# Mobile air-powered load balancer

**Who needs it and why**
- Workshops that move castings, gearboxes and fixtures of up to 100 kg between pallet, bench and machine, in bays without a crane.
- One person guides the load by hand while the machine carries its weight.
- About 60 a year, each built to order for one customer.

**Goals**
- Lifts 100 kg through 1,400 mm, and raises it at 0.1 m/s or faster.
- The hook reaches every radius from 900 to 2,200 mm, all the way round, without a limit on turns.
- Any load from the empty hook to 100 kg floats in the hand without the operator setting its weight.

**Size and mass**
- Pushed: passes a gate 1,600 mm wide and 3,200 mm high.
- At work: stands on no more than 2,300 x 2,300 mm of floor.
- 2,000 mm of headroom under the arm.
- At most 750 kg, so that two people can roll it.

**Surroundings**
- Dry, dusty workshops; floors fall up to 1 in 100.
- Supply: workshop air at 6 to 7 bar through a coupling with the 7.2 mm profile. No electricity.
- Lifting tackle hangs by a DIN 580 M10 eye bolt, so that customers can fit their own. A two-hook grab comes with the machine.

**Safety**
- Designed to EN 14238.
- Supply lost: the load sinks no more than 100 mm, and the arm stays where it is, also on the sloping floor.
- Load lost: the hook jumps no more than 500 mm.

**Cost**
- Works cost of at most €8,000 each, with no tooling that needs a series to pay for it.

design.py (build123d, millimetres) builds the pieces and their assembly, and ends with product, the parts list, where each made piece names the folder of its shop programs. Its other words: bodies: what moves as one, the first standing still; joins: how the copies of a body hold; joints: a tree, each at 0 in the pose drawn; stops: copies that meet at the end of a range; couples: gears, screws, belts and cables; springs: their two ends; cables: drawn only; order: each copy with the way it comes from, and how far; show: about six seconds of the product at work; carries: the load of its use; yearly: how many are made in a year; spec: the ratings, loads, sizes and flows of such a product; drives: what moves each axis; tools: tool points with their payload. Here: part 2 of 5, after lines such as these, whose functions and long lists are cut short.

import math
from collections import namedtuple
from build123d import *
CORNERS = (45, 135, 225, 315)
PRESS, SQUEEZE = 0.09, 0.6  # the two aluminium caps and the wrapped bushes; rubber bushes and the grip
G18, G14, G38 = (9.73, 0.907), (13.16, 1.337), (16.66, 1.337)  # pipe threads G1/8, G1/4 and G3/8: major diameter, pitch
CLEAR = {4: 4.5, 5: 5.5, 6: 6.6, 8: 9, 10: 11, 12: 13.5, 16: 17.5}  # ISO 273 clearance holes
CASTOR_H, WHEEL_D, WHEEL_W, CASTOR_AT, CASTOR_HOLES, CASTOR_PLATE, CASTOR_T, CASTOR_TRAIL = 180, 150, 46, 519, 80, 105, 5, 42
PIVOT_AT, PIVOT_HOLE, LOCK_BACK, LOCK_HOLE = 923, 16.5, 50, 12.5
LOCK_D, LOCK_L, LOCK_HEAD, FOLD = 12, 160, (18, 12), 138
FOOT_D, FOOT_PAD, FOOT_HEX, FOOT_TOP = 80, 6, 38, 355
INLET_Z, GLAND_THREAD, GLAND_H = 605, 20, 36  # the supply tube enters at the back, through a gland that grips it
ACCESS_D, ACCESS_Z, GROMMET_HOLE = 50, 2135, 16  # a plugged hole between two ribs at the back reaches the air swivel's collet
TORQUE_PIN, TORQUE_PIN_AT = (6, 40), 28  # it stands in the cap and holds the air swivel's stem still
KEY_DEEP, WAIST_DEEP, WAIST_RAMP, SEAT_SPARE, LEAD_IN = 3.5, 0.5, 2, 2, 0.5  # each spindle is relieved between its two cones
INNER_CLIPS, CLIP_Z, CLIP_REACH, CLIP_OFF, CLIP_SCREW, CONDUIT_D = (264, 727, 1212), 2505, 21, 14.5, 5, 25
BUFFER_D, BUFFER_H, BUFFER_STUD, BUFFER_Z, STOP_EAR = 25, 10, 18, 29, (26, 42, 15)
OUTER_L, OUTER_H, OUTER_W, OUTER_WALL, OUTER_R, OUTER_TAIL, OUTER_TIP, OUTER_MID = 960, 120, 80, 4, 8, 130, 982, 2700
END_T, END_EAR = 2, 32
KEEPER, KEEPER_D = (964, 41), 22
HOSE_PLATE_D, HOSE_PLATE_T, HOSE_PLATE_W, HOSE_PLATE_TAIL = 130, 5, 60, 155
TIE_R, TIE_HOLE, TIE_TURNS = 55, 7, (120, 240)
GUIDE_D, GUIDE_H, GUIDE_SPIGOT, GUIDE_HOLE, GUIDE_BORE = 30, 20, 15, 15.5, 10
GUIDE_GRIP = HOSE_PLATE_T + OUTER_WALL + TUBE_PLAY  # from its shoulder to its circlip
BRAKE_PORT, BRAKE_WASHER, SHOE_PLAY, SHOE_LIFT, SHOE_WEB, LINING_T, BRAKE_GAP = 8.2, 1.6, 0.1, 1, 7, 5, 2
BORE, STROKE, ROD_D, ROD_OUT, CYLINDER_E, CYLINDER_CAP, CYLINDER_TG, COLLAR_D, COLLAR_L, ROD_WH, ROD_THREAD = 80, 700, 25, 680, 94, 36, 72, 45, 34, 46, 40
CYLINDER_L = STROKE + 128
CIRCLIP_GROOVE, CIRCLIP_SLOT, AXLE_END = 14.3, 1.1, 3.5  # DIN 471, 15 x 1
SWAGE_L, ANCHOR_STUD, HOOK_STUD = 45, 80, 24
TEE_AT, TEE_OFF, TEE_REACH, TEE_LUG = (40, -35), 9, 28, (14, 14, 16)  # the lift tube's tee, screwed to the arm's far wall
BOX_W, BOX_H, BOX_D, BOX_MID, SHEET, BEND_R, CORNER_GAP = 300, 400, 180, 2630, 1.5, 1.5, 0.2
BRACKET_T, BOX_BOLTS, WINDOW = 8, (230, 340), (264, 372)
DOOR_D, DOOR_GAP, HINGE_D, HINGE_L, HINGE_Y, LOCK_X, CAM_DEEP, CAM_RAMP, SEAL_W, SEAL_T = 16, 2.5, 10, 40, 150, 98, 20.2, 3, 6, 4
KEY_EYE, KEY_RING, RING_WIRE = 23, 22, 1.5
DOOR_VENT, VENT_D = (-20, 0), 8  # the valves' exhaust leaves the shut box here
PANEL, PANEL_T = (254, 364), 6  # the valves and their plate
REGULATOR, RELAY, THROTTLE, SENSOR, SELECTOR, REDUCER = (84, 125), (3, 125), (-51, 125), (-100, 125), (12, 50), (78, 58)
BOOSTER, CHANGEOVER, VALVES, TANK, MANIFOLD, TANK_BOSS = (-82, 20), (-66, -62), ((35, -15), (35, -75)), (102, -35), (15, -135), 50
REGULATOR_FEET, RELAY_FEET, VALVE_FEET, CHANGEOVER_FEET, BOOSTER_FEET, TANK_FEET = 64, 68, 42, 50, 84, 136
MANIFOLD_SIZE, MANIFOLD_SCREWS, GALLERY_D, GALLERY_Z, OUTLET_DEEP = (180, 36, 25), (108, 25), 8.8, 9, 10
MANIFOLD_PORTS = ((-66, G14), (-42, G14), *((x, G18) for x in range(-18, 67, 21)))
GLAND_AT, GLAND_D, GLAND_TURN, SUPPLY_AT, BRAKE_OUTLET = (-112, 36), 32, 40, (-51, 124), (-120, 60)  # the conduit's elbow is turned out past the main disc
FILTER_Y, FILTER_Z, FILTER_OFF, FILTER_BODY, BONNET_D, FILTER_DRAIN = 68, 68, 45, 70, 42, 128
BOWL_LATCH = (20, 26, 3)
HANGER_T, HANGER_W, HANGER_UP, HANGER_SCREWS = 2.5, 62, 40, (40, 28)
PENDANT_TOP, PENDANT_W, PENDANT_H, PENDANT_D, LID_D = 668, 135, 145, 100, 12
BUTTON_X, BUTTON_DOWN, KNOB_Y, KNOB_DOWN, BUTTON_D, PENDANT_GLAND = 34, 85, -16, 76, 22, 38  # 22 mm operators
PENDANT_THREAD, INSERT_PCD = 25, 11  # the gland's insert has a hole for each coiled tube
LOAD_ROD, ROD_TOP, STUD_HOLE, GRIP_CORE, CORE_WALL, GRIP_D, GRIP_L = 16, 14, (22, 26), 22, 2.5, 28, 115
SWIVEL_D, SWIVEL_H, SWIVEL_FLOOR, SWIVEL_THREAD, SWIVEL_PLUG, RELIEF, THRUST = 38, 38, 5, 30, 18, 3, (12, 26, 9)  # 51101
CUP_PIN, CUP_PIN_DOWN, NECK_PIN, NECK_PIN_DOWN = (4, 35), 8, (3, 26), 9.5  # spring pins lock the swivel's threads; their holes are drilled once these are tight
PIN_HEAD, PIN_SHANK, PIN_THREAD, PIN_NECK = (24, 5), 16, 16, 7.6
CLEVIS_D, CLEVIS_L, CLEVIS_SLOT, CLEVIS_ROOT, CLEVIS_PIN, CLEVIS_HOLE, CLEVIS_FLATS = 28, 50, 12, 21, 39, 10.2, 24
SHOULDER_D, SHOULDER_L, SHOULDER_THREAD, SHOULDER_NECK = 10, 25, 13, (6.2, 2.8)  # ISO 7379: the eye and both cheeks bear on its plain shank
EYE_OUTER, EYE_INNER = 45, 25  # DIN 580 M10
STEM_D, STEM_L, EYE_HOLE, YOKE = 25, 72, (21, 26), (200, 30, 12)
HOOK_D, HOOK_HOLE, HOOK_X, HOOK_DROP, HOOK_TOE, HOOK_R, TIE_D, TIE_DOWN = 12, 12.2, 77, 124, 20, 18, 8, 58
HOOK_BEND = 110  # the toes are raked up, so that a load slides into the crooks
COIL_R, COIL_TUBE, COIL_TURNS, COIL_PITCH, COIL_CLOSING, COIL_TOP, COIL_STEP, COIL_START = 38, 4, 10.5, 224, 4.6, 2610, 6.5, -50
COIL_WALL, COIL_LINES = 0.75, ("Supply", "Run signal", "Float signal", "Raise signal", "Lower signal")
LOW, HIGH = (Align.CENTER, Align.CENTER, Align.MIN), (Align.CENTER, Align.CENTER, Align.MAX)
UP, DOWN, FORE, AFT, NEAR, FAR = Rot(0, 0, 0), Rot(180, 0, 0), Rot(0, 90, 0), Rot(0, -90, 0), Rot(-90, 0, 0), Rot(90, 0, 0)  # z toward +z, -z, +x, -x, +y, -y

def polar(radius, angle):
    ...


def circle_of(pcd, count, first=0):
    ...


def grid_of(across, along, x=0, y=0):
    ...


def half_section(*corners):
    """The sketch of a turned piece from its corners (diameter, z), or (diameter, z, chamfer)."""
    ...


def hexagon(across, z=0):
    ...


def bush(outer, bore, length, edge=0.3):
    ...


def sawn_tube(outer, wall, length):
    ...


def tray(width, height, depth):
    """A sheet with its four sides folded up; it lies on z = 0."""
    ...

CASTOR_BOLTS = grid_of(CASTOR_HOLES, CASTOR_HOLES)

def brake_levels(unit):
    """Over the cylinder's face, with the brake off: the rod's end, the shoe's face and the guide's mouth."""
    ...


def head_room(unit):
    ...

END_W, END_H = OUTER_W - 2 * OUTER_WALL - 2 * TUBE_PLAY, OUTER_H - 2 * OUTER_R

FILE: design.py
def make_rope_guide():
    """A wearing part, hung in the arm's floor by a circlip."""
    low, high, top = GUIDE_GRIP, GUIDE_GRIP + CIRCLIP_SLOT, GUIDE_GRIP + AXLE_END
    with BuildPart() as guide:
        revolve(half_section((GUIDE_BORE, -GUIDE_H, 2), (GUIDE_D, -GUIDE_H, 2), (GUIDE_D, 0), (GUIDE_SPIGOT, 0), (GUIDE_SPIGOT, low), (CIRCLIP_GROOVE, low), (CIRCLIP_GROOVE, high), (GUIDE_SPIGOT, high),
                             (GUIDE_SPIGOT, top, 0.5), (GUIDE_BORE, top)), Axis.Z)
    return guide.part


def make_end_cover():
    """A folded strip that shuts the arm's tip."""
    with BuildPart() as cover:
        with BuildSketch(Plane.XZ):
            RectangleRounded(END_W, 3 * END_EAR, 2 * END_T, align=(Align.CENTER, Align.MIN))
            with Locations((0, END_T)):
                RectangleRounded(END_W - 2 * END_T, 2 * END_EAR, END_T, align=(Align.CENTER, Align.MIN), mode=Mode.SUBTRACT)
            Rectangle(END_W, END_EAR, align=(Align.CENTER, Align.MIN), mode=Mode.INTERSECT)
        extrude(amount=END_H / 2, both=True)
        with Locations(Pos(0, KEEPER[1], OUTER_TIP - KEEPER[0]) * FORE):
            Hole(CLEAR[6] / 2)
    return cover.part


def make_rope_keeper():
    return bush(KEEPER_D, CLEAR[6], END_W - 2 * END_T, 0.5)  # keeps a slack rope in its groove


# ---------------------------------------------------------------- Control box
HANGER_Y = FILTER_Y + 32  # the underside of the filter's hanger
HANGER_HOLES = [(HANGER_Y + HANGER_SCREWS[1], FILTER_Z + side * HANGER_SCREWS[0] / 2) for side in (-1, 1)]
UNIT_FEET = [(x, y + side * feet / 2) for (x, y), feet in [(REGULATOR, REGULATOR_FEET), (RELAY, RELAY_FEET), (CHANGEOVER, CHANGEOVER_FEET), (BOOSTER, BOOSTER_FEET), (TANK, TANK_FEET),
                                                           *[(p, VALVE_FEET) for p in (SELECTOR, THROTTLE, SENSOR, REDUCER, *VALVES)]] for side in (-1, 1)]
MANIFOLD_HOLES = [(side * MANIFOLD_SCREWS[0] / 2, side * MANIFOLD_SCREWS[1] / 2) for side in (-1, 1)]


def make_box_body():
    with BuildPart() as box:
        add(tray(BOX_W, BOX_H, BOX_D - SHEET))
        with GridLocations(*BOX_BOLTS, 2, 2):
            Hole(CLEAR[8] / 2)
        for (x, z), d in ((GLAND_AT, GLAND_D + 0.4), (SUPPLY_AT, GROMMET_HOLE)):
            with Locations(Pos(x, 0, z) * FAR):
                Cylinder(d / 2, BOX_H, align=LOW, mode=Mode.SUBTRACT)
        with Locations(Pos(0, *BRAKE_OUTLET) * FORE):
            Cylinder(GROMMET_HOLE / 2, BOX_W, align=LOW, mode=Mode.SUBTRACT)
        with Locations(*[Pos(0, y, z) * AFT for y, z in HANGER_HOLES]):
            Cylinder(CLEAR[6] / 2, BOX_W, align=LOW, mode=Mode.SUBTRACT)
    return box.part


def make_box_rim():
    with BuildPart() as rim:
        with BuildSketch():
            RectangleRounded(BOX_W, BOX_H, BEND_R)
            RectangleRounded(*WINDOW, 6, mode=Mode.SUBTRACT)
        extrude(amount=SHEET)
    return rim.part


def make_box_door():
    with BuildPart() as door:
        add(tray(BOX_W, BOX_H, DOOR_D))
        with BuildSketch():
            with Locations((LOCK_X, 0)):  # 19 mm cam lock with flats of 16
                Circle(19.2 / 2)
                Rectangle(20, 16.2, mode=Mode.INTERSECT)
            with Locations(DOOR_VENT):
                Circle(VENT_D / 2)
        extrude(amount=SHEET, mode=Mode.SUBTRACT)
    return door.part


def make_valve_plate():
    with BuildPart() as plate:
        with BuildSketch():
            RectangleRounded(*PANEL, 6)
        extrude(amount=PANEL_T)
        with GridLocations(*BOX_BOLTS, 2, 2):
            Hole(CLEAR[8] / 2)
        with Locations(*UNIT_FEET, *[(MANIFOLD[0] + x, MANIFOLD[1] + y) for x, y in MANIFOLD_HOLES]):
            Hole(5 / 2)  # M5
    return plate.part


def make_manifold():
    length, _, high = MANIFOLD_SIZE
    with BuildPart() as block:
        Box(*MANIFOLD_SIZE, align=LOW)
        with Locations(Pos(0, 0, GALLERY_Z) * FORE):
            Hole(GALLERY_D / 2)
        with Locations(Pos(length / 2, 0, GALLERY_Z) * FORE, Pos(-length / 2, 0, GALLERY_Z) * AFT):
            Cylinder(G18[0] / 2, OUTLET_DEEP, align=HIGH, mode=Mode.SUBTRACT)  # G1/8, plugged
        for x, (d, pitch) in MANIFOLD_PORTS:
            with Locations((x, 0, high)):
                Cylinder(d / 2, OUTLET_DEEP, align=HIGH, mode=Mode.SUBTRACT)
                Cylinder(round(d - pitch, 1) / 2, high - GALLERY_Z, align=HIGH, mode=Mode.SUBTRACT)
        with Locations(*MANIFOLD_HOLES):
            Hole(CLEAR[5] / 2)
    return block.part


def make_filter_hanger():
    """An angle with its shelf on z = 0 and its back on x = 0."""
    with BuildPart() as hanger:
        with BuildSketch(Plane.XZ) as side:
            reach = FILTER_OFF + HANGER_W / 2
            Polygon((0, 0), (reach, 0), (reach, HANGER_T), (HANGER_T, HANGER_T), (HANGER_T, HANGER_UP), (0, HANGER_UP), align=None)
            fillet(side.vertices().sort_by_distance((HANGER_T, HANGER_T, 0))[0], HANGER_T)
            fillet(side.vertices().sort_by_distance((0, 0, 0))[0], 2 * HANGER_T)
        extrude(amount=HANGER_W / 2, both=True)
        with Locations((FILTER_OFF, 0)):
            Hole(BONNET_D / 2 + 0.25)
        with Locations(*[Pos(0, side * HANGER_SCREWS[0] / 2, HANGER_SCREWS[1]) * FORE for side in (-1, 1)]):
            Hole(CLEAR[6] / 2)
    return hanger.part


# ---------------------------------------------------------------- Pendant and grab
LID_W, LID_H = PENDANT_W - 2 * SHEET - 0.4, PENDANT_H - 2 * SHEET - 0.4
LID_SCREW_Y, LID_SCREW_IN = 45, 8


def make_pendant_case():
    """Its face lies on z = 0, y is up."""
    middle = PENDANT_D / 2
    with BuildPart() as case:
        add(tray(PENDANT_W, PENDANT_H, PENDANT_D))
        with Locations(*[(side * BUTTON_X, PENDANT_H / 2 - BUTTON_DOWN) for side in (-1, 1)]):
            Hole(BUTTON_D / 2 + 0.2)
        with Locations(Pos(0, 0, middle) * NEAR):
            Hole(PIVOT_HOLE / 2)
        with Locations(Pos(PENDANT_GLAND, 0, middle) * NEAR):
            Cylinder(PENDANT_THREAD / 2 + 0.2, PENDANT_H, align=LOW, mode=Mode.SUBTRACT)
        with Locations(Pos(0, PENDANT_H / 2 - KNOB_DOWN, middle - KNOB_Y) * AFT):
            Cylinder(BUTTON_D / 2 + 0.2, PENDANT_W, align=LOW, mode=Mode.SUBTRACT)
        with Locations(*[Pos(0, side * LID_SCREW_Y, PENDANT_D - LID_SCREW_IN) * FORE for side in (-1, 1)]):
            Hole(3.2 / 2)
    return case.part


def make_pendant_lid():
    with BuildPart() as lid:
        add(tray(LID_W, LID_H, LID_D + 2))
        with Locations(*[Pos(0, side * LID_SCREW_Y, LID_SCREW_IN) * FORE for side in (-1, 1)]):
            Hole(2.2 / 2)
    return lid.part


def make_pendant_strut():
    return sawn_tube(GRIP_CORE, CORE_WALL, PENDANT_H - 2 * SHEET)  # takes the nut's pull off the case


def make_grip_tube():
    return sawn_tube(GRIP_CORE, CORE_WALL, GRIP_L)


ROD_END = -PENDANT_H - GRIP_L - SWIVEL_PLUG


def make_load_rod():
    """It carries the load from the rope through the pendant and its grip, with M16 at both ends; the origin is on the case's top."""
    with BuildPart() as rod:
        revolve(half_section((0, ROD_END), (LOAD_ROD, ROD_END, 1.5), (LOAD_ROD, ROD_TOP, 1.5), (0, ROD_TOP)), Axis.Z)
        with Locations((0, 0, ROD_TOP)):
            Cylinder(8 / 2, STUD_HOLE[0], align=HIGH, mode=Mode.SUBTRACT)  # M8 for the rope's end
            Cylinder(6.8 / 2, STUD_HOLE[1], align=HIGH, mode=Mode.SUBTRACT)
        with Locations(Pos(0, 0, ROD_END + SWIVEL_PLUG - CUP_PIN_DOWN) * NEAR):
            Hole(CUP_PIN[0] / 2)
    return rod.part


def make_swivel_plug():
    with BuildPart() as plug:  # M30 x 1.5 outside, M16 inside
        revolve(half_section((LOAD_ROD, 0), (SWIVEL_THREAD, 0, 1), (SWIVEL_THREAD, SWIVEL_PLUG, 1), (LOAD_ROD, SWIVEL_PLUG)), Axis.Z)
        with Locations(Pos(0, 0, SWIVEL_PLUG - CUP_PIN_DOWN) * NEAR):
            Hole(CUP_PIN[0] / 2)
    return plug.part


def make_swivel_housing():
    step, seat, eye, relief = SWIVEL_H - SWIVEL_PLUG, THRUST[1] + 0.2, THRUST[0] + 0.2, SWIVEL_THREAD + 0.5
    with BuildPart() as housing:
        revolve(half_section((eye, 0), (SWIVEL_D, 0, 2), (SWIVEL_D, SWIVEL_H, 1), (SWIVEL_THREAD, SWIVEL_H), (SWIVEL_THREAD, step + RELIEF), (relief, step + RELIEF), (relief, step),
                             (seat, step), (seat, SWIVEL_FLOOR), (eye, SWIVEL_FLOOR)), Axis.Z)  # M30 x 1.5
        with Locations(Pos(0, 0, SWIVEL_H - CUP_PIN_DOWN) * NEAR):
            Hole(CUP_PIN[0] / 2)
    return housing.part


def make_swivel_pin():
    head, high = PIN_HEAD
    shank, end = THRUST[0] - 0.03, -PIN_SHANK - PIN_THREAD
    with BuildPart() as pin:
        revolve(half_section((0, end), (10, end, 1), (10, -PIN_SHANK - RELIEF), (PIN_NECK, -PIN_SHANK - RELIEF), (PIN_NECK, -PIN_SHANK), (shank, -PIN_SHANK), (shank, 0), (head, 0), (head, high, 0.5), (0, high)), Axis.Z)  # M10
        with Locations(Pos(0, 0, -PIN_SHANK - NECK_PIN_DOWN) * NEAR):
            Hole(NECK_PIN[0] / 2)
    return pin.part


def clevis_blank():
    with BuildPart() as blank:
        revolve(half_section((10, -CLEVIS_L), (CLEVIS_D, -CLEVIS_L, 2), (CLEVIS_D, 0, 2), (10, 0)), Axis.Z)  # M10
    return blank.part


def make_clevis():
    with BuildPart() as clevis:
        add(clevis_blank())
        with Locations((0, 0, -CLEVIS_ROOT)):
            Box(CLEVIS_D, CLEVIS_SLOT, CLEVIS_L, align=HIGH, mode=Mode.SUBTRACT)
            with Locations((0, CLEVIS_FLATS), (0, -CLEVIS_FLATS)):
                Box(CLEVIS_D, CLEVIS_FLATS, CLEVIS_L, align=HIGH, mode=Mode.SUBTRACT)
        with Locations(Pos(0, 0, -CLEVIS_PIN) * NEAR):
            Hole(CLEVIS_HOLE / 2)
        with Locations(Pos(0, 0, -NECK_PIN_DOWN) * NEAR):
            Hole(NECK_PIN[0] / 2)
    return clevis.part


def make_grab_stem():
    with BuildPart() as stem:
        revolve(half_section((0, 0), (STEM_D, 0, 1), (STEM_D, STEM_L, 1), (0, STEM_L)), Axis.Z)
        with Locations((0, 0, STEM_L)):
            Cylinder(10 / 2, EYE_HOLE[0], align=HIGH, mode=Mode.SUBTRACT)  # M10
            Cylinder(8.5 / 2, EYE_HOLE[1], align=HIGH, mode=Mode.SUBTRACT)
    return stem.part


def make_grab_yoke():
    with BuildPart() as yoke:
        Box(*YOKE, align=LOW)
        with Locations((HOOK_X, 0), (-HOOK_X, 0)):
            Hole(HOOK_HOLE / 2)
    return yoke.part


def make_grab_hook():
    with BuildPart() as hook:
        with BuildLine(Plane.XZ):
            leg = Line((0, 0), (0, HOOK_R - HOOK_DROP))
            crook = JernArc(leg @ 1, leg % 1, HOOK_R, -HOOK_BEND)
            PolarLine(crook @ 1, HOOK_TOE, direction=crook % 1)
        with BuildSketch():
            Circle(HOOK_D / 2)
        sweep()
    return hook.part


def make_grab_tie():
    with BuildPart() as tie:
        Cylinder(TIE_D / 2, 2 * HOOK_X - HOOK_D)
    return tie.part


# ---------------------------------------------------------------- Standard parts
HEXAGON = {6: 10, 8: 13, 10: 16, 12: 18, 16: 24, 20: 30}


def shank(d, length):
    return half_section((0, -length), (d, -length, 0.6), (d, 0), (0, 0))


def socket_screw(d, length):
    head, key = {5: (8.5, 4), 6: (10, 5), 8: (13, 6), 10: (16, 8), 12: (18, 10), 16: (24, 14)}[d]  # ISO 4762
    with BuildPart() as screw:
        revolve(half_section((0, -length), (d, -length, 0.6), (d, 0), (head, 0), (head, d, d / 10), (0, d)), Axis.Z)
        extrude(hexagon(key, d), amount=-0.55 * d, mode=Mode.SUBTRACT)
    return screw.part


def button_screw(d, length):
    head, high, key = {2.9: (5.6, 2.2, 1.6), 4: (7.6, 2.2, 2.5), 5: (9.5, 2.75, 3), 6: (10.5, 3.3, 4), 8: (14, 4.4, 5)}[d]  # ISO 7380
    with BuildPart() as screw:
        revolve(half_section((0, -length), (d, -length, 0.5), (d, 0), (head, 0), (head, 0.15 * high), (0.88 * head, 0.5 * high), (0.55 * head, high), (0, high)), Axis.Z)
        extrude(hexagon(key, high), amount=-0.6 * high, mode=Mode.SUBTRACT)
    return screw.part


def make_slider_screw():
    with BuildPart() as screw:  # ISO 10642 M5 x 16
        revolve(half_section((0, -16), (5, -16, 0.6), (5, -3.1), (11.2, 0), (0, 0)), Axis.Z)
        extrude(hexagon(3), amount=-2, mode=Mode.SUBTRACT)
    return screw.part


def hex_head(across, high):
    with BuildPart() as head:
        extrude(hexagon(across), amount=high)
        revolve(half_section((0, 0), (across, 0), (1.2 * across, 0.07 * across), (1.2 * across, high - 0.07 * across), (across, high), (0, high)), Axis.Z, mode=Mode.INTERSECT)
    return head.part


def hex_bolt(d, length):
    with BuildPart() as bolt:  # ISO 4017
        add(hex_head(HEXAGON[d], {10: 6.4, 12: 7.5, 16: 10}[d]))
        revolve(shank(d, length), Axis.Z)
    return bolt.part


def nut(d, high, across=None):
    with BuildPart() as part:
        add(hex_head(across or HEXAGON[d], high))
        Hole(d / 2)
    return part.part


def nylon_nut(d, high, total):
    with BuildPart() as part:  # ISO 7040
        add(hex_head(HEXAGON[d], high))
        Cylinder(0.45 * HEXAGON[d], total, align=LOW)
        Hole(d / 2)
    return part.part


def ring(outer, bore, high):
    return sawn_tube(outer, (outer - bore) / 2, high)


RACE_ANGLE = 16  # of the cups of both sizes


def bearing_cup(bore, outer, wide, cup, race, roller, count):
    with BuildPart() as part:
        revolve(half_section((2 * race + 0.08, 0), (outer, 0, 1), (outer, cup), (2 * (race + cup * math.tan(math.radians(RACE_ANGLE))) + 0.08, cup)), Axis.Z)
    return part.part


def bearing_cone(bore, outer, wide, cup, race, roller, count):
    apex = -race / math.tan(math.radians(RACE_ANGLE))  # where the races and the rollers' axes meet
    taper = math.atan(roller / 2 / (wide / 2 - apex))
    lean = math.radians(RACE_ANGLE) - taper
    middle, long = (0.47 * wide - apex) / math.cos(lean), 0.66 * wide
    low, high = 0.13 * wide, 0.83 * wide
    small, large = (2 * (z - apex) * math.tan(lean - taper) + 0.3 for z in (low, high))
    with BuildPart() as part:
        revolve(half_section((bore, 0, 0.5), (small + 0.2 * roller, 0), (small + 0.2 * roller, low), (small, low), (large, high), (large + 0.7 * roller, high), (large + 0.7 * roller, wide), (bore, wide, 1)), Axis.Z)
        with Locations(*[Rot(0, 0, 360 * (k + 0.5) / count) * Pos(0, 0, apex) * Rot(0, math.degrees(lean), 0) * Pos(0, 0, middle) for k in range(count)]):
            Cone((middle - long / 2) * math.tan(taper), (middle + long / 2) * math.tan(taper), long)
    return part.part


def lip_seal(shaft, outer, wide):
    """Its back lies on z = 0, its lip faces the grease at +z."""
    with BuildPart() as seal:
        revolve(half_section((shaft + 3, 0), (outer, 0, 0.6), (outer, wide, 0.6), (outer - 5, wide), (outer - 5, 0.3 * wide), (shaft + 6, 0.3 * wide), (shaft + 7, 0.9 * wide), (shaft + 4, 0.9 * wide), (shaft, 0.7 * wide), (shaft + 3, 0.3 * wide)), Axis.Z)
    return seal.part


def locknut(d, pitch, outer, high, washer, key):
    with BuildPart() as part:  # DIN 981
        revolve(half_section((d, 0), (outer, 0, 3), (outer, high, 0.5), (d, high)), Axis.Z)
        with PolarLocations(outer / 2, 4, 45):
            Box(7, key, 2 * high, mode=Mode.SUBTRACT)
    return part.part


def tab_washer(d, pitch, outer, high, washer, key):
    with BuildPart() as part:  # DIN 5406
        with BuildSketch():
            Circle(outer / 2 - 3.5)
            with PolarLocations(outer / 2 - 3, 12, 15):
                Rectangle(7, key - 1)
            Circle(d / 2 + 0.1, mode=Mode.SUBTRACT)
            with Locations((d / 2 - KEY_DEEP + 0.3, 0)):
                SlotOverall(key + 1, key - 0.2, align=(Align.MIN, Align.CENTER))
        extrude(amount=washer)
    return part.part


def make_circlip():
    inner = CIRCLIP_GROOVE / 2
    with BuildPart() as clip:
        with BuildSketch():
            with Locations((0, 0.4)):
                Circle(inner + 1.8)
            with Locations((0, -inner - 1)):
                RectangleRounded(10, 5, 1.5)
            Circle(inner, mode=Mode.SUBTRACT)
            Rectangle(3.3, 2 * inner, align=(Align.CENTER, Align.MAX), mode=Mode.SUBTRACT)
            with Locations((3.3, -inner - 1.4), (-3.3, -inner - 1.4)):
                Circle(0.85, mode=Mode.SUBTRACT)
        extrude(amount=1)
    return clip.part


def make_thrust_washer():
    with BuildPart() as part:  # the housing washer with its balls
        add(ring(THRUST[1], THRUST[0] + 1, 2.5))
        with Locations(*[(x, y, THRUST[2] / 2 - 0.1) for x, y in circle_of(19, 10)]):
            Sphere(2.1)
    return part.part


def make_eye_bolt():
    wire = (EYE_OUTER - EYE_INNER) / 2
    with BuildPart() as bolt:
        revolve(half_section((0, -17), (10, -17, 0.9), (10, 0), (24, 0), (24, 3.5), (6, 8), (0, 8)), Axis.Z)
        with Locations(Pos(0, 0, EYE_OUTER / 2 + 0.01) * FAR):
            Torus(EYE_OUTER / 2 - wire / 2, wire / 2 - 0.02)
    return bolt.part


def rope_terminal(rope, d, thread):
    """A swaged stud; the rope leaves along +z."""
    with BuildPart() as stud:
        revolve(half_section((0, -thread), (d, -thread, 0.6), (d, 0), (d + 1, 0.5), (d + 1, SWAGE_L, 1), (rope + 0.2, SWAGE_L), (rope + 0.2, 8), (0, 8)), Axis.Z)
    return stud.part


def make_clevis_bolt():
    (neck, relief), end = SHOULDER_NECK, -SHOULDER_L - SHOULDER_THREAD
    with BuildPart() as bolt:  # ISO 7379, 10 x 25 with M8
        revolve(half_section((0, end), (8, end, 0.6), (8, -SHOULDER_L - relief), (neck, -SHOULDER_L - relief), (neck, -SHOULDER_L), (SHOULDER_D, -SHOULDER_L), (SHOULDER_D, 0), (16, 0), (16, 7, 0.8), (0, 7)), Axis.Z)
        extrude(hexagon(5, 7), amount=-4.2, mode=Mode.SUBTRACT)
    return bolt.part


def dowel(d, length):
    with BuildPart() as pin:  # ISO 2338
        revolve(half_section((0, 0), (d, 0, 0.1 * d), (d, length, 0.1 * d), (0, length)), Axis.Z)
    return pin.part


def make_grease_nipple():
    with BuildPart() as nipple:
        extrude(hexagon(7), amount=3)
        revolve(half_section((2, -5.5), (6, -5.5, 0.5), (6, 0), (4.5, 3), (4.5, 7), (6.5, 8), (6.5, 9), (4, 10.5), (2, 10.5)), Axis.Z)
    return nipple.part


def make_lock_pin():
    head, high = LOCK_HEAD
    with BuildPart() as pin:
        revolve(half_section((0, -LOCK_L), (LOCK_D, -LOCK_L, 1.5), (LOCK_D, 0), (head, 0), (head, high, 1), (0, high)), Axis.Z)
    return pin.part


def spring_pin(d, length):
    with BuildPart() as pin:  # ISO 8752, as fitted
        revolve(half_section((0.6 * d, -length / 2), (d, -length / 2, 0.1 * d), (d, length / 2, 0.1 * d), (0.6 * d, length / 2)), Axis.Z)
        Box(d, 0.12 * d, length, align=(Align.MIN, Align.CENTER, Align.CENTER), mode=Mode.SUBTRACT)
    return pin.part


def guide_bush(unit):
    return bush(unit.bush[0] + PRESS, unit.shoe, unit.bush[1], 0.8)


def lining(unit):
    return bush(unit.shoe - 1, head_room(unit), LINING_T)


def make_buffer():
    with BuildPart() as buffer:
        revolve(half_section((0, -BUFFER_STUD), (6, -BUFFER_STUD, 0.6), (6, 0), (BUFFER_D, 0), (BUFFER_D, BUFFER_H, 1), (0, BUFFER_H)), Axis.Z)
    return buffer.part


# ---------------------------------------------------------------- Castors and feet
AXLE_Z, FORK_GAP = WHEEL_D / 2 - CASTOR_H, 54


def castor_plate():
    with BuildPart() as plate:
        with BuildSketch():
            RectangleRounded(CASTOR_PLATE, CASTOR_PLATE, 10)
            with Locations(*CASTOR_BOLTS):
                Circle(CLEAR[10] / 2, mode=Mode.SUBTRACT)
        extrude(amount=-CASTOR_T)
    return plate.part


def castor_legs(top, trail):
    with BuildPart() as legs:
        for side in (-1, 1):
            with BuildSketch(Plane.XZ.offset(side * (FORK_GAP + CASTOR_T) / 2)):
                Polygon((-28, top), (trail - 15, AXLE_Z), (trail + 15, AXLE_Z), (trail + 20, top - 42), (28, top), align=None)
                with Locations((trail, AXLE_Z)):
                    Circle(15)
            extrude(amount=CASTOR_T / 2, both=True)
            with Locations(Pos(trail, side * (FORK_GAP / 2 + CASTOR_T), AXLE_Z) * (NEAR if side > 0 else FAR)):
                add(hex_head(18, 7))
        with Locations(Pos(trail, 0, AXLE_Z) * FAR):
            Cylinder(6, FORK_GAP)
    return legs.part


def make_fixed_castor_fork():
    with BuildPart() as fork:
        add(castor_plate())
        add(castor_legs(-CASTOR_T, 0))
    return fork.part


def make_swivel_castor_plate():
    with BuildPart() as plate:
        add(castor_plate())
        revolve(half_section((0, -CASTOR_T), (64, -CASTOR_T), (76, -12), (14, -12), (14, -24.2), (22, -24.2), (20, -27), (0, -27)), Axis.Z)  # upper race and king pin
    return plate.part


def make_swivel_castor_fork():
    with BuildPart() as fork:
        revolve(half_section((14.2, -12.1), (76, -12.1), (80, -19), (80, -24), (14.2, -24)), Axis.Z)  # lower race and crown
        add(castor_legs(-19, CASTOR_TRAIL))
        for width, start, end in ((14, (-34, -20), (-76, -64)), (30, (-72, -60), (-102, -92))):
            with BuildSketch(Plane.XZ):
                Polygon(start, end, (end[0] + 5, end[1]), (start[0] + 5, start[1]), align=None)
            extrude(amount=width / 2, both=True)
    return fork.part

def make_castor_tyre():
    with BuildPart() as tyre:
        add(ring(WHEEL_D, 104, WHEEL_W).moved(Pos(0, 0, -WHEEL_W / 2)))
        fillet(tyre.edges().filter_by(GeomType.CIRCLE).group_by(SortBy.RADIUS)[-1], 13)
    return tyre.part


def make_castor_centre():
    hub, rim = FORK_GAP / 2 - 0.2, WHEEL_W / 2 - 2
    with BuildPart() as centre:
        revolve(half_section((12.2, -hub), (40, -hub), (90, -rim), (104, -rim), (104, rim), (90, rim), (40, hub), (12.2, hub)), Axis.Z)
    return centre.part


def make_foot_screw():
    with BuildPart() as foot:
        revolve(half_section((0, FOOT_PAD), (FOOT_D, FOOT_PAD), (FOOT_D, FOOT_PAD + 9, 2), (44, 28), (16, 30), (16, FOOT_TOP, 1.2), (0, FOOT_TOP)), Axis.Z)
        extrude(hexagon(19, 28), amount=FOOT_HEX - 28)
    return foot.part


def make_foot_pad():
    with BuildPart() as pad:
        revolve(half_section((0, 0), (FOOT_D - 2, 0, 1.5), (FOOT_D - 2, FOOT_PAD), (0, FOOT_PAD)), Axis.Z)
    return pad.part


# ---------------------------------------------------------------- Pneumatic units and fittings
PORT_IN, CAP_SPIGOT, CAP_THREAD = CYLINDER_CAP / 2, 10, 16


def make_lift_cylinder():
    """The front face lies on z = 0; the rod's port faces +y, the vent +x."""
    front, rear = -CYLINDER_CAP - CAP_SPIGOT, CYLINDER_CAP + CAP_SPIGOT - CYLINDER_L
    with BuildPart() as body:
        for z in (-CYLINDER_CAP, -CYLINDER_L):
            with BuildSketch(Plane.XY.offset(z)):
                RectangleRounded(CYLINDER_E, CYLINDER_E, 7)
            extrude(amount=CYLINDER_CAP)
        with BuildSketch(Plane.XY.offset(-CYLINDER_CAP)):  # a round profile with four lobes for the cap screws
            Circle(BORE / 2 + 3.5)
            for turn in CORNERS[:2]:
                SlotOverall(CYLINDER_TG * math.sqrt(2) + 18, 18, rotation=turn)
        extrude(amount=2 * CYLINDER_CAP - CYLINDER_L)
        with Locations((0, 0, -CYLINDER_L - 4)):
            Cylinder(COLLAR_D / 2 - 0.05, 4, align=LOW)
        Cylinder(COLLAR_D / 2 - 0.05, COLLAR_L, align=LOW)
        revolve(half_section((0, rear - 26), (33, rear - 26), (33, rear), (BORE, rear), (BORE, front), (33, front), (33, -10), (ROD_D + 0.2, -10), (ROD_D + 0.2, COLLAR_L), (0, COLLAR_L)), Axis.Z, mode=Mode.SUBTRACT)
        for z in (0, -CYLINDER_L):
            with Locations(*[(x, y, z) for x, y in grid_of(CYLINDER_TG, CYLINDER_TG)]):
                Cylinder(10 / 2, 2 * CAP_THREAD, mode=Mode.SUBTRACT)
        for port in (Pos(0, CYLINDER_E / 2, -PORT_IN) * NEAR, Pos(CYLINDER_E / 2, 0, PORT_IN - CYLINDER_L) * FORE):
            with Locations(port):
                Cylinder(G38[0] / 2, 12, align=HIGH, mode=Mode.SUBTRACT)
                Cylinder(5, CYLINDER_E / 2 - 8, align=HIGH, mode=Mode.SUBTRACT)
        with Locations((0, 0, rear - 22)):
            Cylinder(11, 10, align=HIGH, mode=Mode.SUBTRACT)
    return body.part


def make_lift_rod():
    """Drawn in: piston with the grooves of its two seals and wear ring, cushion sleeves, and the rod with its M20 x 1.5 end."""
    back = CYLINDER_CAP + CAP_SPIGOT - CYLINDER_L
    face, piston = -CYLINDER_CAP - CAP_SPIGOT - STROKE, BORE - 0.2
    lands = [(d, back + z) for d, z in ((piston - 2, 0), (piston - 2, 4), (piston, 4), (piston, 10), (piston - 2, 10), (piston - 2, 14), (piston, 14), (piston, 22), (piston - 2, 22), (piston - 2, 26), (piston, 26), (piston, 32), (piston - 2, 32))]
    with BuildPart() as rod:
        revolve(half_section((0, back - 22), (32, back - 22, 2), (32, back), *lands, (piston - 2, face), (32, face), (32, face + 22, 2), (ROD_D, face + 22), (ROD_D, ROD_WH), (20, ROD_WH), (20, ROD_WH + ROD_THREAD, 1), (0, ROD_WH + ROD_THREAD)), Axis.Z)
        with Locations((22, 0, ROD_WH), (-22, 0, ROD_WH)):
            Box(22, ROD_D, 8, align=HIGH, mode=Mode.SUBTRACT)  # spanner flats
    return rod.part


def brake_cylinder(unit):
    """The front face lies on z = 0, the ports face +x; long screws pass right through its corners."""
    with BuildPart() as body:
        with BuildSketch():
            RectangleRounded(unit.side, unit.side, 7)
            with GridLocations(20, unit.side, 2, 2):
                Rectangle(5, 7, mode=Mode.SUBTRACT)  # sensor slots
            with GridLocations(unit.holes, unit.holes, 2, 2):
                Circle(0.85 * (unit.bolt + 2) / 2, mode=Mode.SUBTRACT)
        extrude(amount=-unit.long)
        revolve(half_section((0, 16 - unit.long), (unit.bore, 16 - unit.long), (unit.bore, -17), (unit.rod + 0.2, -17), (unit.rod + 0.2, 0), (0, 0)), Axis.Z, mode=Mode.SUBTRACT)
        for z, inward in ((-BRAKE_PORT, -10), (BRAKE_PORT - unit.long, 10)):
            with Locations(Pos(unit.side / 2, 0, z) * FORE):
                Cylinder(G18[0] / 2, 7.5, align=HIGH, mode=Mode.SUBTRACT)
                Cylinder(2, 16, align=HIGH, mode=Mode.SUBTRACT)
            with Locations((unit.side / 2 - 13, 0, z + inward / 2)):
                Cylinder(1.5, 10, mode=Mode.SUBTRACT)
    return body.part


def brake_rod(unit):
    back, piston, out = 16 - unit.long, unit.bore - 0.2, brake_levels(unit)[0]
    floor = out - unit.deep
    with BuildPart() as rod:
        revolve(half_section((0, back), (piston, back), (piston, back + 16), (unit.rod, back + 16), (unit.rod, out, 0.5), (unit.stud, out), (unit.stud, floor), (0, floor)), Axis.Z)
    return rod.part


def stud(thread, across, bore):
    with BuildPart() as part:
        extrude(hexagon(across), amount=5)
        revolve(shank(thread[0], 6.5), Axis.Z)
        Hole(bore / 2)
    return part.part


FITTING_H, RUPTURE_H, ELBOW_AXIS, ELBOW_REACH = 22, 32, 15, 25
CHECK_H, CHECKED_OUTLETS = 26, (1, 6)  # a non-return valve stands in each outlet of the manifold that feeds the lift line
BLOCKER_H, BLOCKER_PILOTS, NEEDLE_PORT, NEEDLE_AXIS, NEEDLE_REACH = 48, (-5.5, 5.5), (14, 12), 9, 20


def straight_fitting(thread, tube):
    """A push-in fitting; the tube goes in from +z."""
    across, high = max(tube + 7, round(thread[0]) + 3), FITTING_H
    with BuildPart() as fitting:
        add(stud(thread, across, tube - 2))
        revolve(half_section((tube - 2, 5), (tube + 6, 5), (tube + 6, high - 3, 0.5), (tube + 2, high - 3), (tube + 2, high - 2), (tube + 4, high - 2), (tube + 4, high), (tube + 0.2, high), (tube + 0.2, high - 14), (tube - 2, high - 14)), Axis.Z)
    return fitting.part


def elbow_fitting(thread, tube):
    """A push-in elbow; the tube goes in from +x."""
    with BuildPart() as fitting:
        add(stud(thread, max(tube + 7, round(thread[0]) + 3), tube - 2))
        with Locations((0, 0, 5)):
            Cylinder(tube / 2 + 3, ELBOW_AXIS - 2 + tube / 2, align=LOW)
        with Locations(Pos(0, 0, ELBOW_AXIS) * FORE):
            Cylinder(tube / 2 + 2.8, ELBOW_REACH, align=LOW)
            Cylinder(tube / 2 + 0.1, ELBOW_REACH, align=LOW, mode=Mode.SUBTRACT)
        Cylinder(tube / 2 - 1, ELBOW_AXIS, align=LOW, mode=Mode.SUBTRACT)
    return fitting.part


def silencer(thread, high):
    with BuildPart() as part:
        extrude(hexagon(round(thread[0]) + 2), amount=4)
        revolve(half_section((6, -6.5), (thread[0], -6.5, 0.6), (thread[0], 4), (thread[0] - 3, high, 1), (0, high), (0, high - 2), (6, high - 2)), Axis.Z)
    return part.part


def make_port_plug():
    with BuildPart() as plug:
        revolve(half_section((0, -6.5), (G18[0], -6.5, 0.6), (G18[0], 0), (14, 0), (14, 3, 0.5), (0, 3)), Axis.Z)
        extrude(hexagon(5, 3), amount=-5, mode=Mode.SUBTRACT)
    return plug.part


def make_tube_union():
    with BuildPart() as union:
        revolve(half_section((4.2, -17), (9, -17), (9, -15), (11, -14), (11, 14), (9, 15), (9, 17), (4.2, 17)), Axis.Z)
    return union.part


def port_valve(thread, across, bore, high):
    """A hexagon with a stud below and the same thread inside its top."""
    with BuildPart() as valve:
        add(stud(thread, across, bore))
        extrude(hexagon(across), amount=high)
        Hole(bore / 2)
        with Locations((0, 0, high)):
            Cylinder(thread[0] / 2, 10, align=HIGH, mode=Mode.SUBTRACT)
    return valve.part


def make_rupture_valve():
    """Screwed into the cylinder's port, so that no tube lies between them."""
    return port_valve(G38, 22, 8, RUPTURE_H)


def make_booster_check_valve():
    return port_valve(G14, 17, 7, CHECK_H)


def make_raise_check_valve():
    return port_valve(G18, 14, 5, CHECK_H)


def make_blocking_valve():
    """Screwed into the rupture valve: lift air from +x, twin pilot ports at +z; the bleed screw at -x and the M5 port at +y are on the cylinder's side of its seat."""
    out, high = NEEDLE_PORT
    with BuildPart() as valve:
        add(stud(G38, 22, 8))
        revolve(half_section((8, 5), (24, 5), (24, 36, 1), (0, 36), (0, 26), (8, 26)), Axis.Z)
        with BuildSketch(Plane.XY.offset(36)):
            SlotCenterToCenter(BLOCKER_PILOTS[1] - BLOCKER_PILOTS[0], 10)
            with Locations(*[(x, 0) for x in BLOCKER_PILOTS]):
                Circle(4.2 / 2, mode=Mode.SUBTRACT)
        extrude(amount=BLOCKER_H - 36)
        with Locations(Pos(0, 0, 20) * FORE):
            Cylinder(8.5, 32, align=LOW)
            Cylinder(5.1, 32, align=LOW, mode=Mode.SUBTRACT)
        with Locations(Pos(-10, 0, 12) * AFT):
            Cylinder(3, 8, align=LOW)
        with Locations(Pos(-18, 0, 12) * AFT):
            Cylinder(6, 5, align=LOW)
        Cylinder(4, 26, align=LOW, mode=Mode.SUBTRACT)
        with Locations(Pos(0, out, high) * NEAR):
            Cylinder(5, 4, align=HIGH)
            Cylinder(5 / 2, 6, align=HIGH, mode=Mode.SUBTRACT)
            Cylinder(1.5, out - 2, align=HIGH, mode=Mode.SUBTRACT)
    return valve.part


def make_matching_needle():
    """A banjo on an M5 stud; its tube goes in from +x."""
    with BuildPart() as needle:
        extrude(hexagon(8), amount=3)
        revolve(half_section((0, -4), (5, -4, 0.5), (5, 3), (10, 3), (10, 16), (4, 16), (4, 22), (8, 22), (8, 26, 0.5), (0, 26)), Axis.Z)
        with Locations(Pos(0, 0, NEEDLE_AXIS) * FORE):
            Cylinder(4.8, NEEDLE_REACH, align=LOW)
            Cylinder(4.2 / 2, NEEDLE_REACH, align=LOW, mode=Mode.SUBTRACT)
        Cylinder(1, 2 * NEEDLE_AXIS, mode=Mode.SUBTRACT)
    return needle.part


def make_lift_tee():
    """Its lug lies on z = 0; the lift tube runs along x, the branch leaves at +y."""
    x, y, high = TEE_LUG
    with BuildPart() as tee:
        with BuildSketch():
            RectangleRounded(x + 5, y + 5, 4, align=(Align.MIN, Align.MIN))
            with Locations((x, y)):
                Circle(CLEAR[4] / 2, mode=Mode.SUBTRACT)
        extrude(amount=high)
        with Locations(Pos(0, 0, TEE_OFF) * FORE):
            Cylinder(8.5, 2 * TEE_REACH)
        with Locations(Pos(0, 0, TEE_OFF) * NEAR):
            Cylinder(5, TEE_REACH, align=LOW)
            Cylinder(4.2 / 2, TEE_REACH, align=LOW, mode=Mode.SUBTRACT)
        with Locations(Pos(0, 0, TEE_OFF) * FORE):
            Hole(10.2 / 2)
    return tee.part


def make_blanking_plug():
    with BuildPart() as plug:
        revolve(half_section((0, -14), (4.2, -14, 0.5), (4.2, 0), (6, 0), (6, 12, 0.5), (0, 12)), Axis.Z)
    return plug.part


def make_air_swivel_body():
    with BuildPart() as body:
        extrude(hexagon(24, 28), amount=12)  # for a spanner, under the hub's cap
        with Locations((0, 0, 28)):
            Hole(22 / 2)
        revolve(half_section((8, -6.5), (G38[0], -6.5, 0.6), (G38[0], 0), (23, 0), (23, 42, 1), (14.1, 42), (14.1, 36), (18.1, 36), (18.1, 28), (8, 28)), Axis.Z)
    return body.part


def make_air_swivel_stem():
    """With its forked torque arm."""
    with BuildPart() as stem:
        with BuildSketch(Plane.XY.offset(44)):
            with Locations((-6, 0)):
                Rectangle(TORQUE_PIN_AT, 13, align=(Align.MAX, Align.CENTER))
            with Locations((-TORQUE_PIN_AT - 4, 0)):
                SlotOverall(17, TORQUE_PIN[0] + 0.2, mode=Mode.SUBTRACT)
        extrude(amount=3)
        revolve(half_section((8, 28.1), (18, 28.1), (18, 35.9), (14, 35.9), (14, 43), (18, 43), (18, 64, 1), (10.2, 64), (10.2, 46), (8, 46)), Axis.Z)
    return stem.part


# Each unit on the valve plate has push-in ports that face the door: x, y, height of the mouth, tube.
REGULATOR_PORTS = dict(supply=(33, 0, 42, 6), out=(-33, 0, 42, 6))
RELAY_PORTS = dict(supply=(0, 19, 42, 6), out=(0, -19, 42, 6), pilot=(19, 0, 42, 4))
SELECTOR_PORTS = dict(up=(-42, 7, 38, 4), down=(-42, -7, 38, 4), out=(-10, 0, 38, 6), supply=(21, 0, 38, 6))
THROTTLE_PORTS = dict(supply=(15, 0, 38, 6), out=(-15, 0, 38, 6))
CHANGEOVER_PORTS = dict(pilot=(-42, 0, 42, 4), tank=(-22, 0, 42, 6), lift=(0, -8, 42, 10), onward=(0, 9, 42, 6), booster=(24, 0, 42, 10))
BOOSTER_PORTS = dict(supply=(0, -24, 62, 8), out=(0, 24, 62, 10), pilot=(22, 0, 62, 4))
TANK_PORTS = dict(supply=(0, -40, 54, 6), out=(-7, 40, 54, 4), onward=(7, 40, 54, 4))
SENSOR_PORTS = dict(supply=(15, 0, 38, 4), out=(-15, 0, 38, 4))
REDUCER_PORTS = dict(supply=(15, 0, 38, 4), out=(-15, -6, 38, 4), onward=(-15, 6, 38, 4))
VALVE_PORTS = dict(pilot=(-42, 7, 38, 4), onward=(-42, -7, 38, 4), on=(-21, 0, 38, 4), supply=(0, -7, 38, 4), reduced=(0, 7, 38, 4), off=(21, 0, 38, 4))


def panel_unit(body, feet, ports):
    with BuildPart() as unit:
        add(body)
        with BuildSketch():
            RectangleRounded(20, feet + 12, 4)
            with Locations((0, feet / 2), (0, -feet / 2)):
                Circle(CLEAR[5] / 2, mode=Mode.SUBTRACT)
        extrude(amount=3)
        for x, y, z, tube in ports.values():
            with Locations((x, y, z)):
                Cylinder(tube / 2 + 3, 20, align=HIGH)
                Cylinder(tube / 2 + 0.1, 16, align=HIGH, mode=Mode.SUBTRACT)
    return unit.part


def make_regulator():
    with BuildPart() as body:
        Box(80, 50, 30, align=LOW)
        fillet(body.edges().filter_by(Axis.Z), 8)
        revolve(half_section((0, 30), (48, 30), (48, 48, 2), (30, 62), (30, 84), (10, 84), (10, 92), (36, 92), (36, 110, 3), (0, 110)), Axis.Z)  # diaphragm, spring case and knob
    return panel_unit(body.part, REGULATOR_FEET, REGULATOR_PORTS)


def spool_valve(ports, wide=26, feet=VALVE_FEET):
    with BuildPart() as body:
        with Locations((-8, 0)):
            Box(90, wide, 28, align=LOW)
        chamfer(body.edges().filter_by(Axis.X).group_by(Axis.Z)[-1], 2)
    return panel_unit(body.part, feet, ports)


def make_bias_relay():
    with BuildPart() as body:
        revolve(half_section((0, 0), (52, 0), (52, 14), (56, 14), (56, 20), (52, 20), (52, 32, 2), (22, 32), (22, 56, 2), (8, 56), (8, 66, 1), (0, 66)), Axis.Z)  # diaphragms, spring case and bias screw
    return panel_unit(body.part, RELAY_FEET, RELAY_PORTS)


def make_booster():
    with BuildPart() as body:
        revolve(half_section((0, 0), (64, 0), (64, 24), (72, 24), (72, 34), (66, 34), (66, 50, 2), (24, 50), (24, 58, 2), (0, 58)), Axis.Z)
    return panel_unit(body.part, BOOSTER_FEET, BOOSTER_PORTS)


def inline_valve(knob, ports):
    """The sensing valve, the throttle and the brakes' regulator, each with its setting screw."""
    with BuildPart() as body:
        Box(46, 26, 28, align=LOW)
        chamfer(body.edges().filter_by(Axis.X).group_by(Axis.Z)[-1], 2)
        revolve(half_section((0, 28), (6, 28), (6, 38), (knob, 38), (knob, 46, 1), (0, 46)), Axis.Z)
    return panel_unit(body.part, VALVE_FEET, ports)


def make_pilot_tank():
    with BuildPart() as body:
        with Locations(Pos(0, 0, 22) * FAR):
            Cylinder(20, 116)
        fillet(body.edges().filter_by(GeomType.CIRCLE), 10)
        with Locations(Pos(0, -58, 28) * FAR):
            Cylinder(4, 4, align=LOW)  # the drain cock
        with Locations((0, 0, TANK_BOSS)):
            Cylinder(9, 14, align=HIGH)
            Cylinder(G18[0] / 2, 8, align=HIGH, mode=Mode.SUBTRACT)
    return panel_unit(body.part, TANK_FEET, TANK_PORTS)


def make_filter_body():
    """Filter regulator: its ports lie on the x axis, its gauge faces -y."""
    with BuildPart() as body:
        with Locations((0, 0, 6)):
            Box(FILTER_BODY, 62, 52)
        chamfer(body.edges().filter_by(Axis.Z), 9)
        revolve(half_section((0, -120), (6.2, -120), (6.2, -FILTER_DRAIN), (10, -FILTER_DRAIN), (10, -120), (54, -120, 7), (54, -30), (58, -30), (58, -20), (BONNET_D, -20), (BONNET_D, 46), (0, 46)), Axis.Z)  # drain, bowl guard and bonnet
        with Locations((0, 0, 46)):
            Cylinder(8 / 2, 24, align=HIGH, mode=Mode.SUBTRACT)  # for the adjusting screw
        with Locations((0, 0, -72)):
            with PolarLocations(27, 6, 0):
                Box(6, 12, 66, mode=Mode.SUBTRACT)  # the guard's windows
        with Locations(Pos(0, -27, -30) * FAR):
            Box(*BOWL_LATCH[:2], 2 * BOWL_LATCH[2], align=(Align.CENTER, Align.MAX, Align.CENTER))  # the bowl's latch
        with Locations(Pos(FILTER_BODY / 2, 0, 0) * FORE, Pos(-FILTER_BODY / 2, 0, 0) * AFT):
            Cylinder(G38[0] / 2, 10, align=HIGH, mode=Mode.SUBTRACT)
            Cylinder(4, FILTER_BODY / 2, align=HIGH, mode=Mode.SUBTRACT)
        with Locations(Pos(0, -31, 8) * FAR):
            Cylinder(G18[0] / 2, 8, align=HIGH, mode=Mode.SUBTRACT)
    return body.part


def make_filter_knob():
    with BuildPart() as knob:
        revolve(half_section((0, 26), (8, 26, 0.6), (8, 46), (38, 46), (38, 72), (BONNET_D - 0.5, 74), (BONNET_D - 0.5, 114, 4), (0, 114)), Axis.Z)
        with Locations((0, 0, 98)):
            with PolarLocations(BONNET_D / 2 + 1, 10):
                Cylinder(2.5, 40, mode=Mode.SUBTRACT)
    return knob.part


def make_gauge():
    with BuildPart() as gauge:
        revolve(half_section((0, -7), (G18[0], -7, 0.6), (G18[0], 0), (13, 0), (13, 4), (48, 4, 2), (48, 24, 1), (43, 24), (43, 22), (0, 22)), Axis.Z)
        with Locations(Pos(0, 0, 22) * Rot(0, 0, 140)):
            Box(18, 1.5, 0.8, align=(Align.MIN, Align.CENTER, Align.MIN))  # the hand
        with Locations((0, 0, 22)):
            with PolarLocations(19, 11, 135, 297):
                Box(4, 0.8, 0.6, mode=Mode.SUBTRACT)
    return gauge.part


GLAND_DROP, GLAND_REACH, GLAND_R = 45, 45, 35


def make_conduit_elbow():
    """Its thread points to -z, the conduit goes in from +x."""
    with BuildPart() as elbow:
        revolve(half_section((0, -12), (GLAND_D, -12, 0.6), (GLAND_D, 0), (0, 0)), Axis.Z)
        extrude(hexagon(36), amount=8)
        with BuildLine(Plane.XZ) as way:
            FilletPolyline((0, 8), (0, GLAND_DROP), (GLAND_REACH, GLAND_DROP), radius=GLAND_R)
        with BuildSketch(Plane.XY.offset(8)):
            Circle(CONDUIT_D / 2 + 4)
        sweep(path=way.line)
        with BuildSketch(Plane.XY.offset(8)):
            Circle(CONDUIT_D / 2 + 0.2)
        sweep(path=way.line, mode=Mode.SUBTRACT)
        with Locations((0, 0, 8)):
            Cylinder(CONDUIT_D / 2 + 0.2, 20, align=HIGH, mode=Mode.SUBTRACT)
    return elbow.part


INSERT_HOLES = circle_of(INSERT_PCD, len(COIL_LINES))


def cable_gland(size, across, bore, holes=((0, 0),)):
    with BuildPart() as gland:
        extrude(hexagon(across), amount=6)
        revolve(half_section((0, -9), (size, -9, 0.6), (size, 0), (across - 1, 6), (across - 1, GLAND_H, 4), (0, GLAND_H)), Axis.Z)
        with Locations(*holes):
            Hole(bore / 2)
    return gland.part


def grommet(hole, bore):
    with BuildPart() as part:
        revolve(half_section((bore, -8), (hole + SQUEEZE, -8, 1), (hole + SQUEEZE, 0), (hole + 6, 0), (hole + 6, 2.5, 1), (bore, 2.5)), Axis.Z)
    return part.part


def make_access_plug():
    rim = ACCESS_D + SQUEEZE
    with BuildPart() as plug:
        revolve(half_section((0, 0), (rim - 8, 0), (rim - 8, -12), (rim, -12, 1), (rim, 0), (ACCESS_D + 6, 0), (ACCESS_D + 6, 2.5, 1), (0, 2.5)), Axis.Z)
    return plug.part


STRAP, STRAP_W, STRAP_HEAD = 1.2, 3.6, (4.6, 6.2, 6.4)


def make_cable_tie():
    """Closed through a hole of the hose plate, round its rim and the tubes under it; the origin is on the plate's axis."""
    inner, outer, low = TIE_R - 0.5, HOSE_PLATE_D / 2 + 0.4, 1 - len(COIL_LINES) * COIL_STEP
    width, height = outer - inner, HOSE_PLATE_T + 0.4 - low
    with BuildPart() as tie:
        with BuildSketch(Plane.XZ):
            with Locations(((inner + outer) / 2, low + height / 2)):
                RectangleRounded(width + 2 * STRAP, height + 2 * STRAP, 1 + STRAP)
                RectangleRounded(width, height, 1, mode=Mode.SUBTRACT)
        extrude(amount=STRAP_W / 2, both=True)
        with Locations((outer + STRAP_HEAD[0] / 2, 0, low / 2)):
            Box(*STRAP_HEAD)
    return tie.part


def make_conduit_tie():
    """Closed round the conduit, which runs along z, and a 4 mm tube at +y."""
    width, height = CONDUIT_D, CONDUIT_D + 4
    with BuildPart() as tie:
        with BuildSketch():
            with Locations((0, 2)):
                SlotOverall(height + 2 * STRAP, width + 2 * STRAP, rotation=90)
                SlotOverall(height, width, rotation=90, mode=Mode.SUBTRACT)
        extrude(amount=STRAP_W / 2, both=True)
        with Locations((-(width + STRAP + STRAP_HEAD[0]) / 2, 2)):
            Box(*STRAP_HEAD)
    return tie.part


def make_conduit_clip():
    """A P-clip on z = 0; the conduit runs along y, the screw is at +x."""
    with BuildPart() as clip:
        with BuildSketch(Plane.XZ):
            with Locations((0, CLIP_OFF)):
                Circle(CLIP_OFF - 0.5)
            Rectangle(CLIP_REACH + 6, 2, align=(Align.MIN, Align.MIN))
            with Locations((0, CLIP_OFF)):
                Circle(CONDUIT_D / 2, mode=Mode.SUBTRACT)
        extrude(amount=6, both=True)
        with Locations((CLIP_REACH, 0)):
            Cylinder(CLEAR[CLIP_SCREW] / 2, 4, mode=Mode.SUBTRACT)
    return clip.part


def make_hinge_pin_half():
    with BuildPart() as half:
        revolve(half_section((0, -HINGE_L / 2), (HINGE_D, -HINGE_L / 2, 3), (HINGE_D, 0), (5.5, 0), (5.5, 14, 0.8), (0, 14)), Axis.Z)
    return half.part


def make_hinge_socket_half():
    with BuildPart() as half:
        revolve(half_section((5.6, 0), (HINGE_D, 0), (HINGE_D, HINGE_L / 2, 3), (0, HINGE_L / 2), (0, 15), (5.6, 15)), Axis.Z)
    return half.part


def make_lock_barrel():
    with BuildPart() as barrel:
        Cylinder(19 / 2, 20, align=HIGH)
        Box(19, 16, 40, mode=Mode.INTERSECT)
        revolve(half_section((0, 0), (23, 0), (23, 2.5, 1), (0, 2.5)), Axis.Z)
        Hole(13.1 / 2)
    return barrel.part


def make_lock_plug():
    """With the key in it."""
    with BuildPart() as plug:
        revolve(half_section((0, -CAM_DEEP), (13, -CAM_DEEP), (13, 2.6), (15, 2.6), (15, 3.6), (0, 3.6)), Axis.Z)
        with Locations((0, 0, -CAM_DEEP)):
            Box(7, 7, 2, align=HIGH)  # drives the cam
            Cylinder(4 / 2, 14, mode=Mode.SUBTRACT)
        with BuildSketch(Plane.XZ):
            with Locations((0, 3)):
                Rectangle(9, 6, align=(Align.CENTER, Align.MIN))
            with Locations((0, 17)):
                Circle(11)
            with Locations((0, KEY_EYE)):
                Circle(2.5, mode=Mode.SUBTRACT)
        extrude(amount=1, both=True)
    return plug.part


def make_key_ring():
    with BuildPart() as hoop:
        Torus(KEY_RING / 2, RING_WIRE / 2)
    return hoop.part


def make_spare_key():
    """The origin is in its eye, the blade points along +x."""
    with BuildPart() as key:
        with BuildSketch(Plane.XZ):
            with Locations((6, 0)):
                Circle(11)
            RectangleRounded(44, 7, 2, align=(Align.MIN, Align.CENTER))
            Circle(2.5, mode=Mode.SUBTRACT)
        extrude(amount=1, both=True)
    return key.part


def make_lock_cam():
    """Its wings are bent back: they ride up behind the rim and draw the door on to its seal."""
    with BuildPart() as cam:
        with BuildSketch():
            with Locations((-8, 0)):
                RectangleRounded(53, 16, 2, align=(Align.MIN, Align.CENTER))
            Rectangle(7.1, 7.1, mode=Mode.SUBTRACT)
        extrude(amount=-2)
        with BuildSketch(Plane.YZ.offset(26)):
            for side in (-1, 1):
                Polygon(*[(side * y, z) for y, z in ((8, 0), (8, -2), (18, -2 - CAM_RAMP), (18, -CAM_RAMP))][::side], align=None)
        extrude(amount=17)
    return cam.part


def make_door_seal():
    """It lies round the rim's edge; the flanges of the shut door sink a third into it."""
    with BuildPart() as seal:
        with BuildSketch():
            RectangleRounded(BOX_W, BOX_H, BEND_R)
            Rectangle(BOX_W - 2 * SEAL_W, BOX_H - 2 * SEAL_W, mode=Mode.SUBTRACT)
        extrude(amount=SEAL_T)
    return seal.part


def operator(*outline):
    """A 22 mm panel operator: its threaded neck, and the outline of its head."""
    with BuildPart() as head:
        revolve(half_section((0, -11), (BUTTON_D, -11, 0.6), (BUTTON_D, 0), *outline), Axis.Z)
    return head.part


def make_stop_button():
    return operator((29, 0), (29, 9), (20, 9), (20, 16), (40, 18), (40, 24), (32, 29), (16, 31), (0, 31))


def make_float_button():
    return operator((30, 0), (30, 11, 1.5), (23, 11), (23, 14, 1), (0, 14))


def make_lift_knob():
    with BuildPart() as knob:
        add(operator((30, 0), (30, 6), (40, 8), (40, 22, 3), (0, 22)))
        with Locations((0, 0, 22)):
            with PolarLocations(21, 8):
                Cylinder(3, 24, mode=Mode.SUBTRACT)
    return knob.part


BUTTON_VALVE = (30, 30, 42)
BUTTON_PORTS = dict(supply=(7, -33), out=(-7, -33), onward=(0, -21))
KNOB_PORTS = dict(supply=(0, -21), up=(7, -33), down=(-7, -33))


def button_valve(ports):
    """It lies behind the panel, on z = 0; its push-in ports face +y."""
    with BuildPart() as valve:
        Box(*BUTTON_VALVE, align=HIGH)
        chamfer(valve.edges().filter_by(Axis.Z), 3)
        Cylinder(BUTTON_D / 2, 11, align=HIGH, mode=Mode.SUBTRACT)
        with Locations(*[Pos(x, BUTTON_VALVE[1] / 2, z) * NEAR for x, z in ports.values()]):
            Cylinder(COIL_TUBE / 2 + 2, 2, align=LOW)
            Cylinder(COIL_TUBE / 2 + 0.1, 24, mode=Mode.SUBTRACT)
    return valve.part


def make_air_plug():
    """The 7.2 mm profile of a workshop coupling; the tube goes in from +z."""
    with BuildPart() as plug:
        extrude(hexagon(17), amount=20)
        revolve(half_section((0, -20), (10, -20, 0.8), (10, -15), (12, -14), (12, -11), (9.5, -10), (9.5, -8), (12, -7), (12, 0), (0, 0)), Axis.Z)
        Hole(7.2 / 2)
        with Locations((0, 0, 20)):
            Cylinder(10.2 / 2, 16, align=HIGH, mode=Mode.SUBTRACT)
    return plug.part


def coil_point(turns):
    """On the coiled tube, so many turns from its top: its own weight opens the upper turns."""
    return (*polar(COIL_R, COIL_START - 360 * turns), -COIL_PITCH * turns + COIL_CLOSING * turns**2)


def coil_heading(turns):
    return Vector(coil_point(turns + 0.001)) - Vector(coil_point(turns - 0.001))
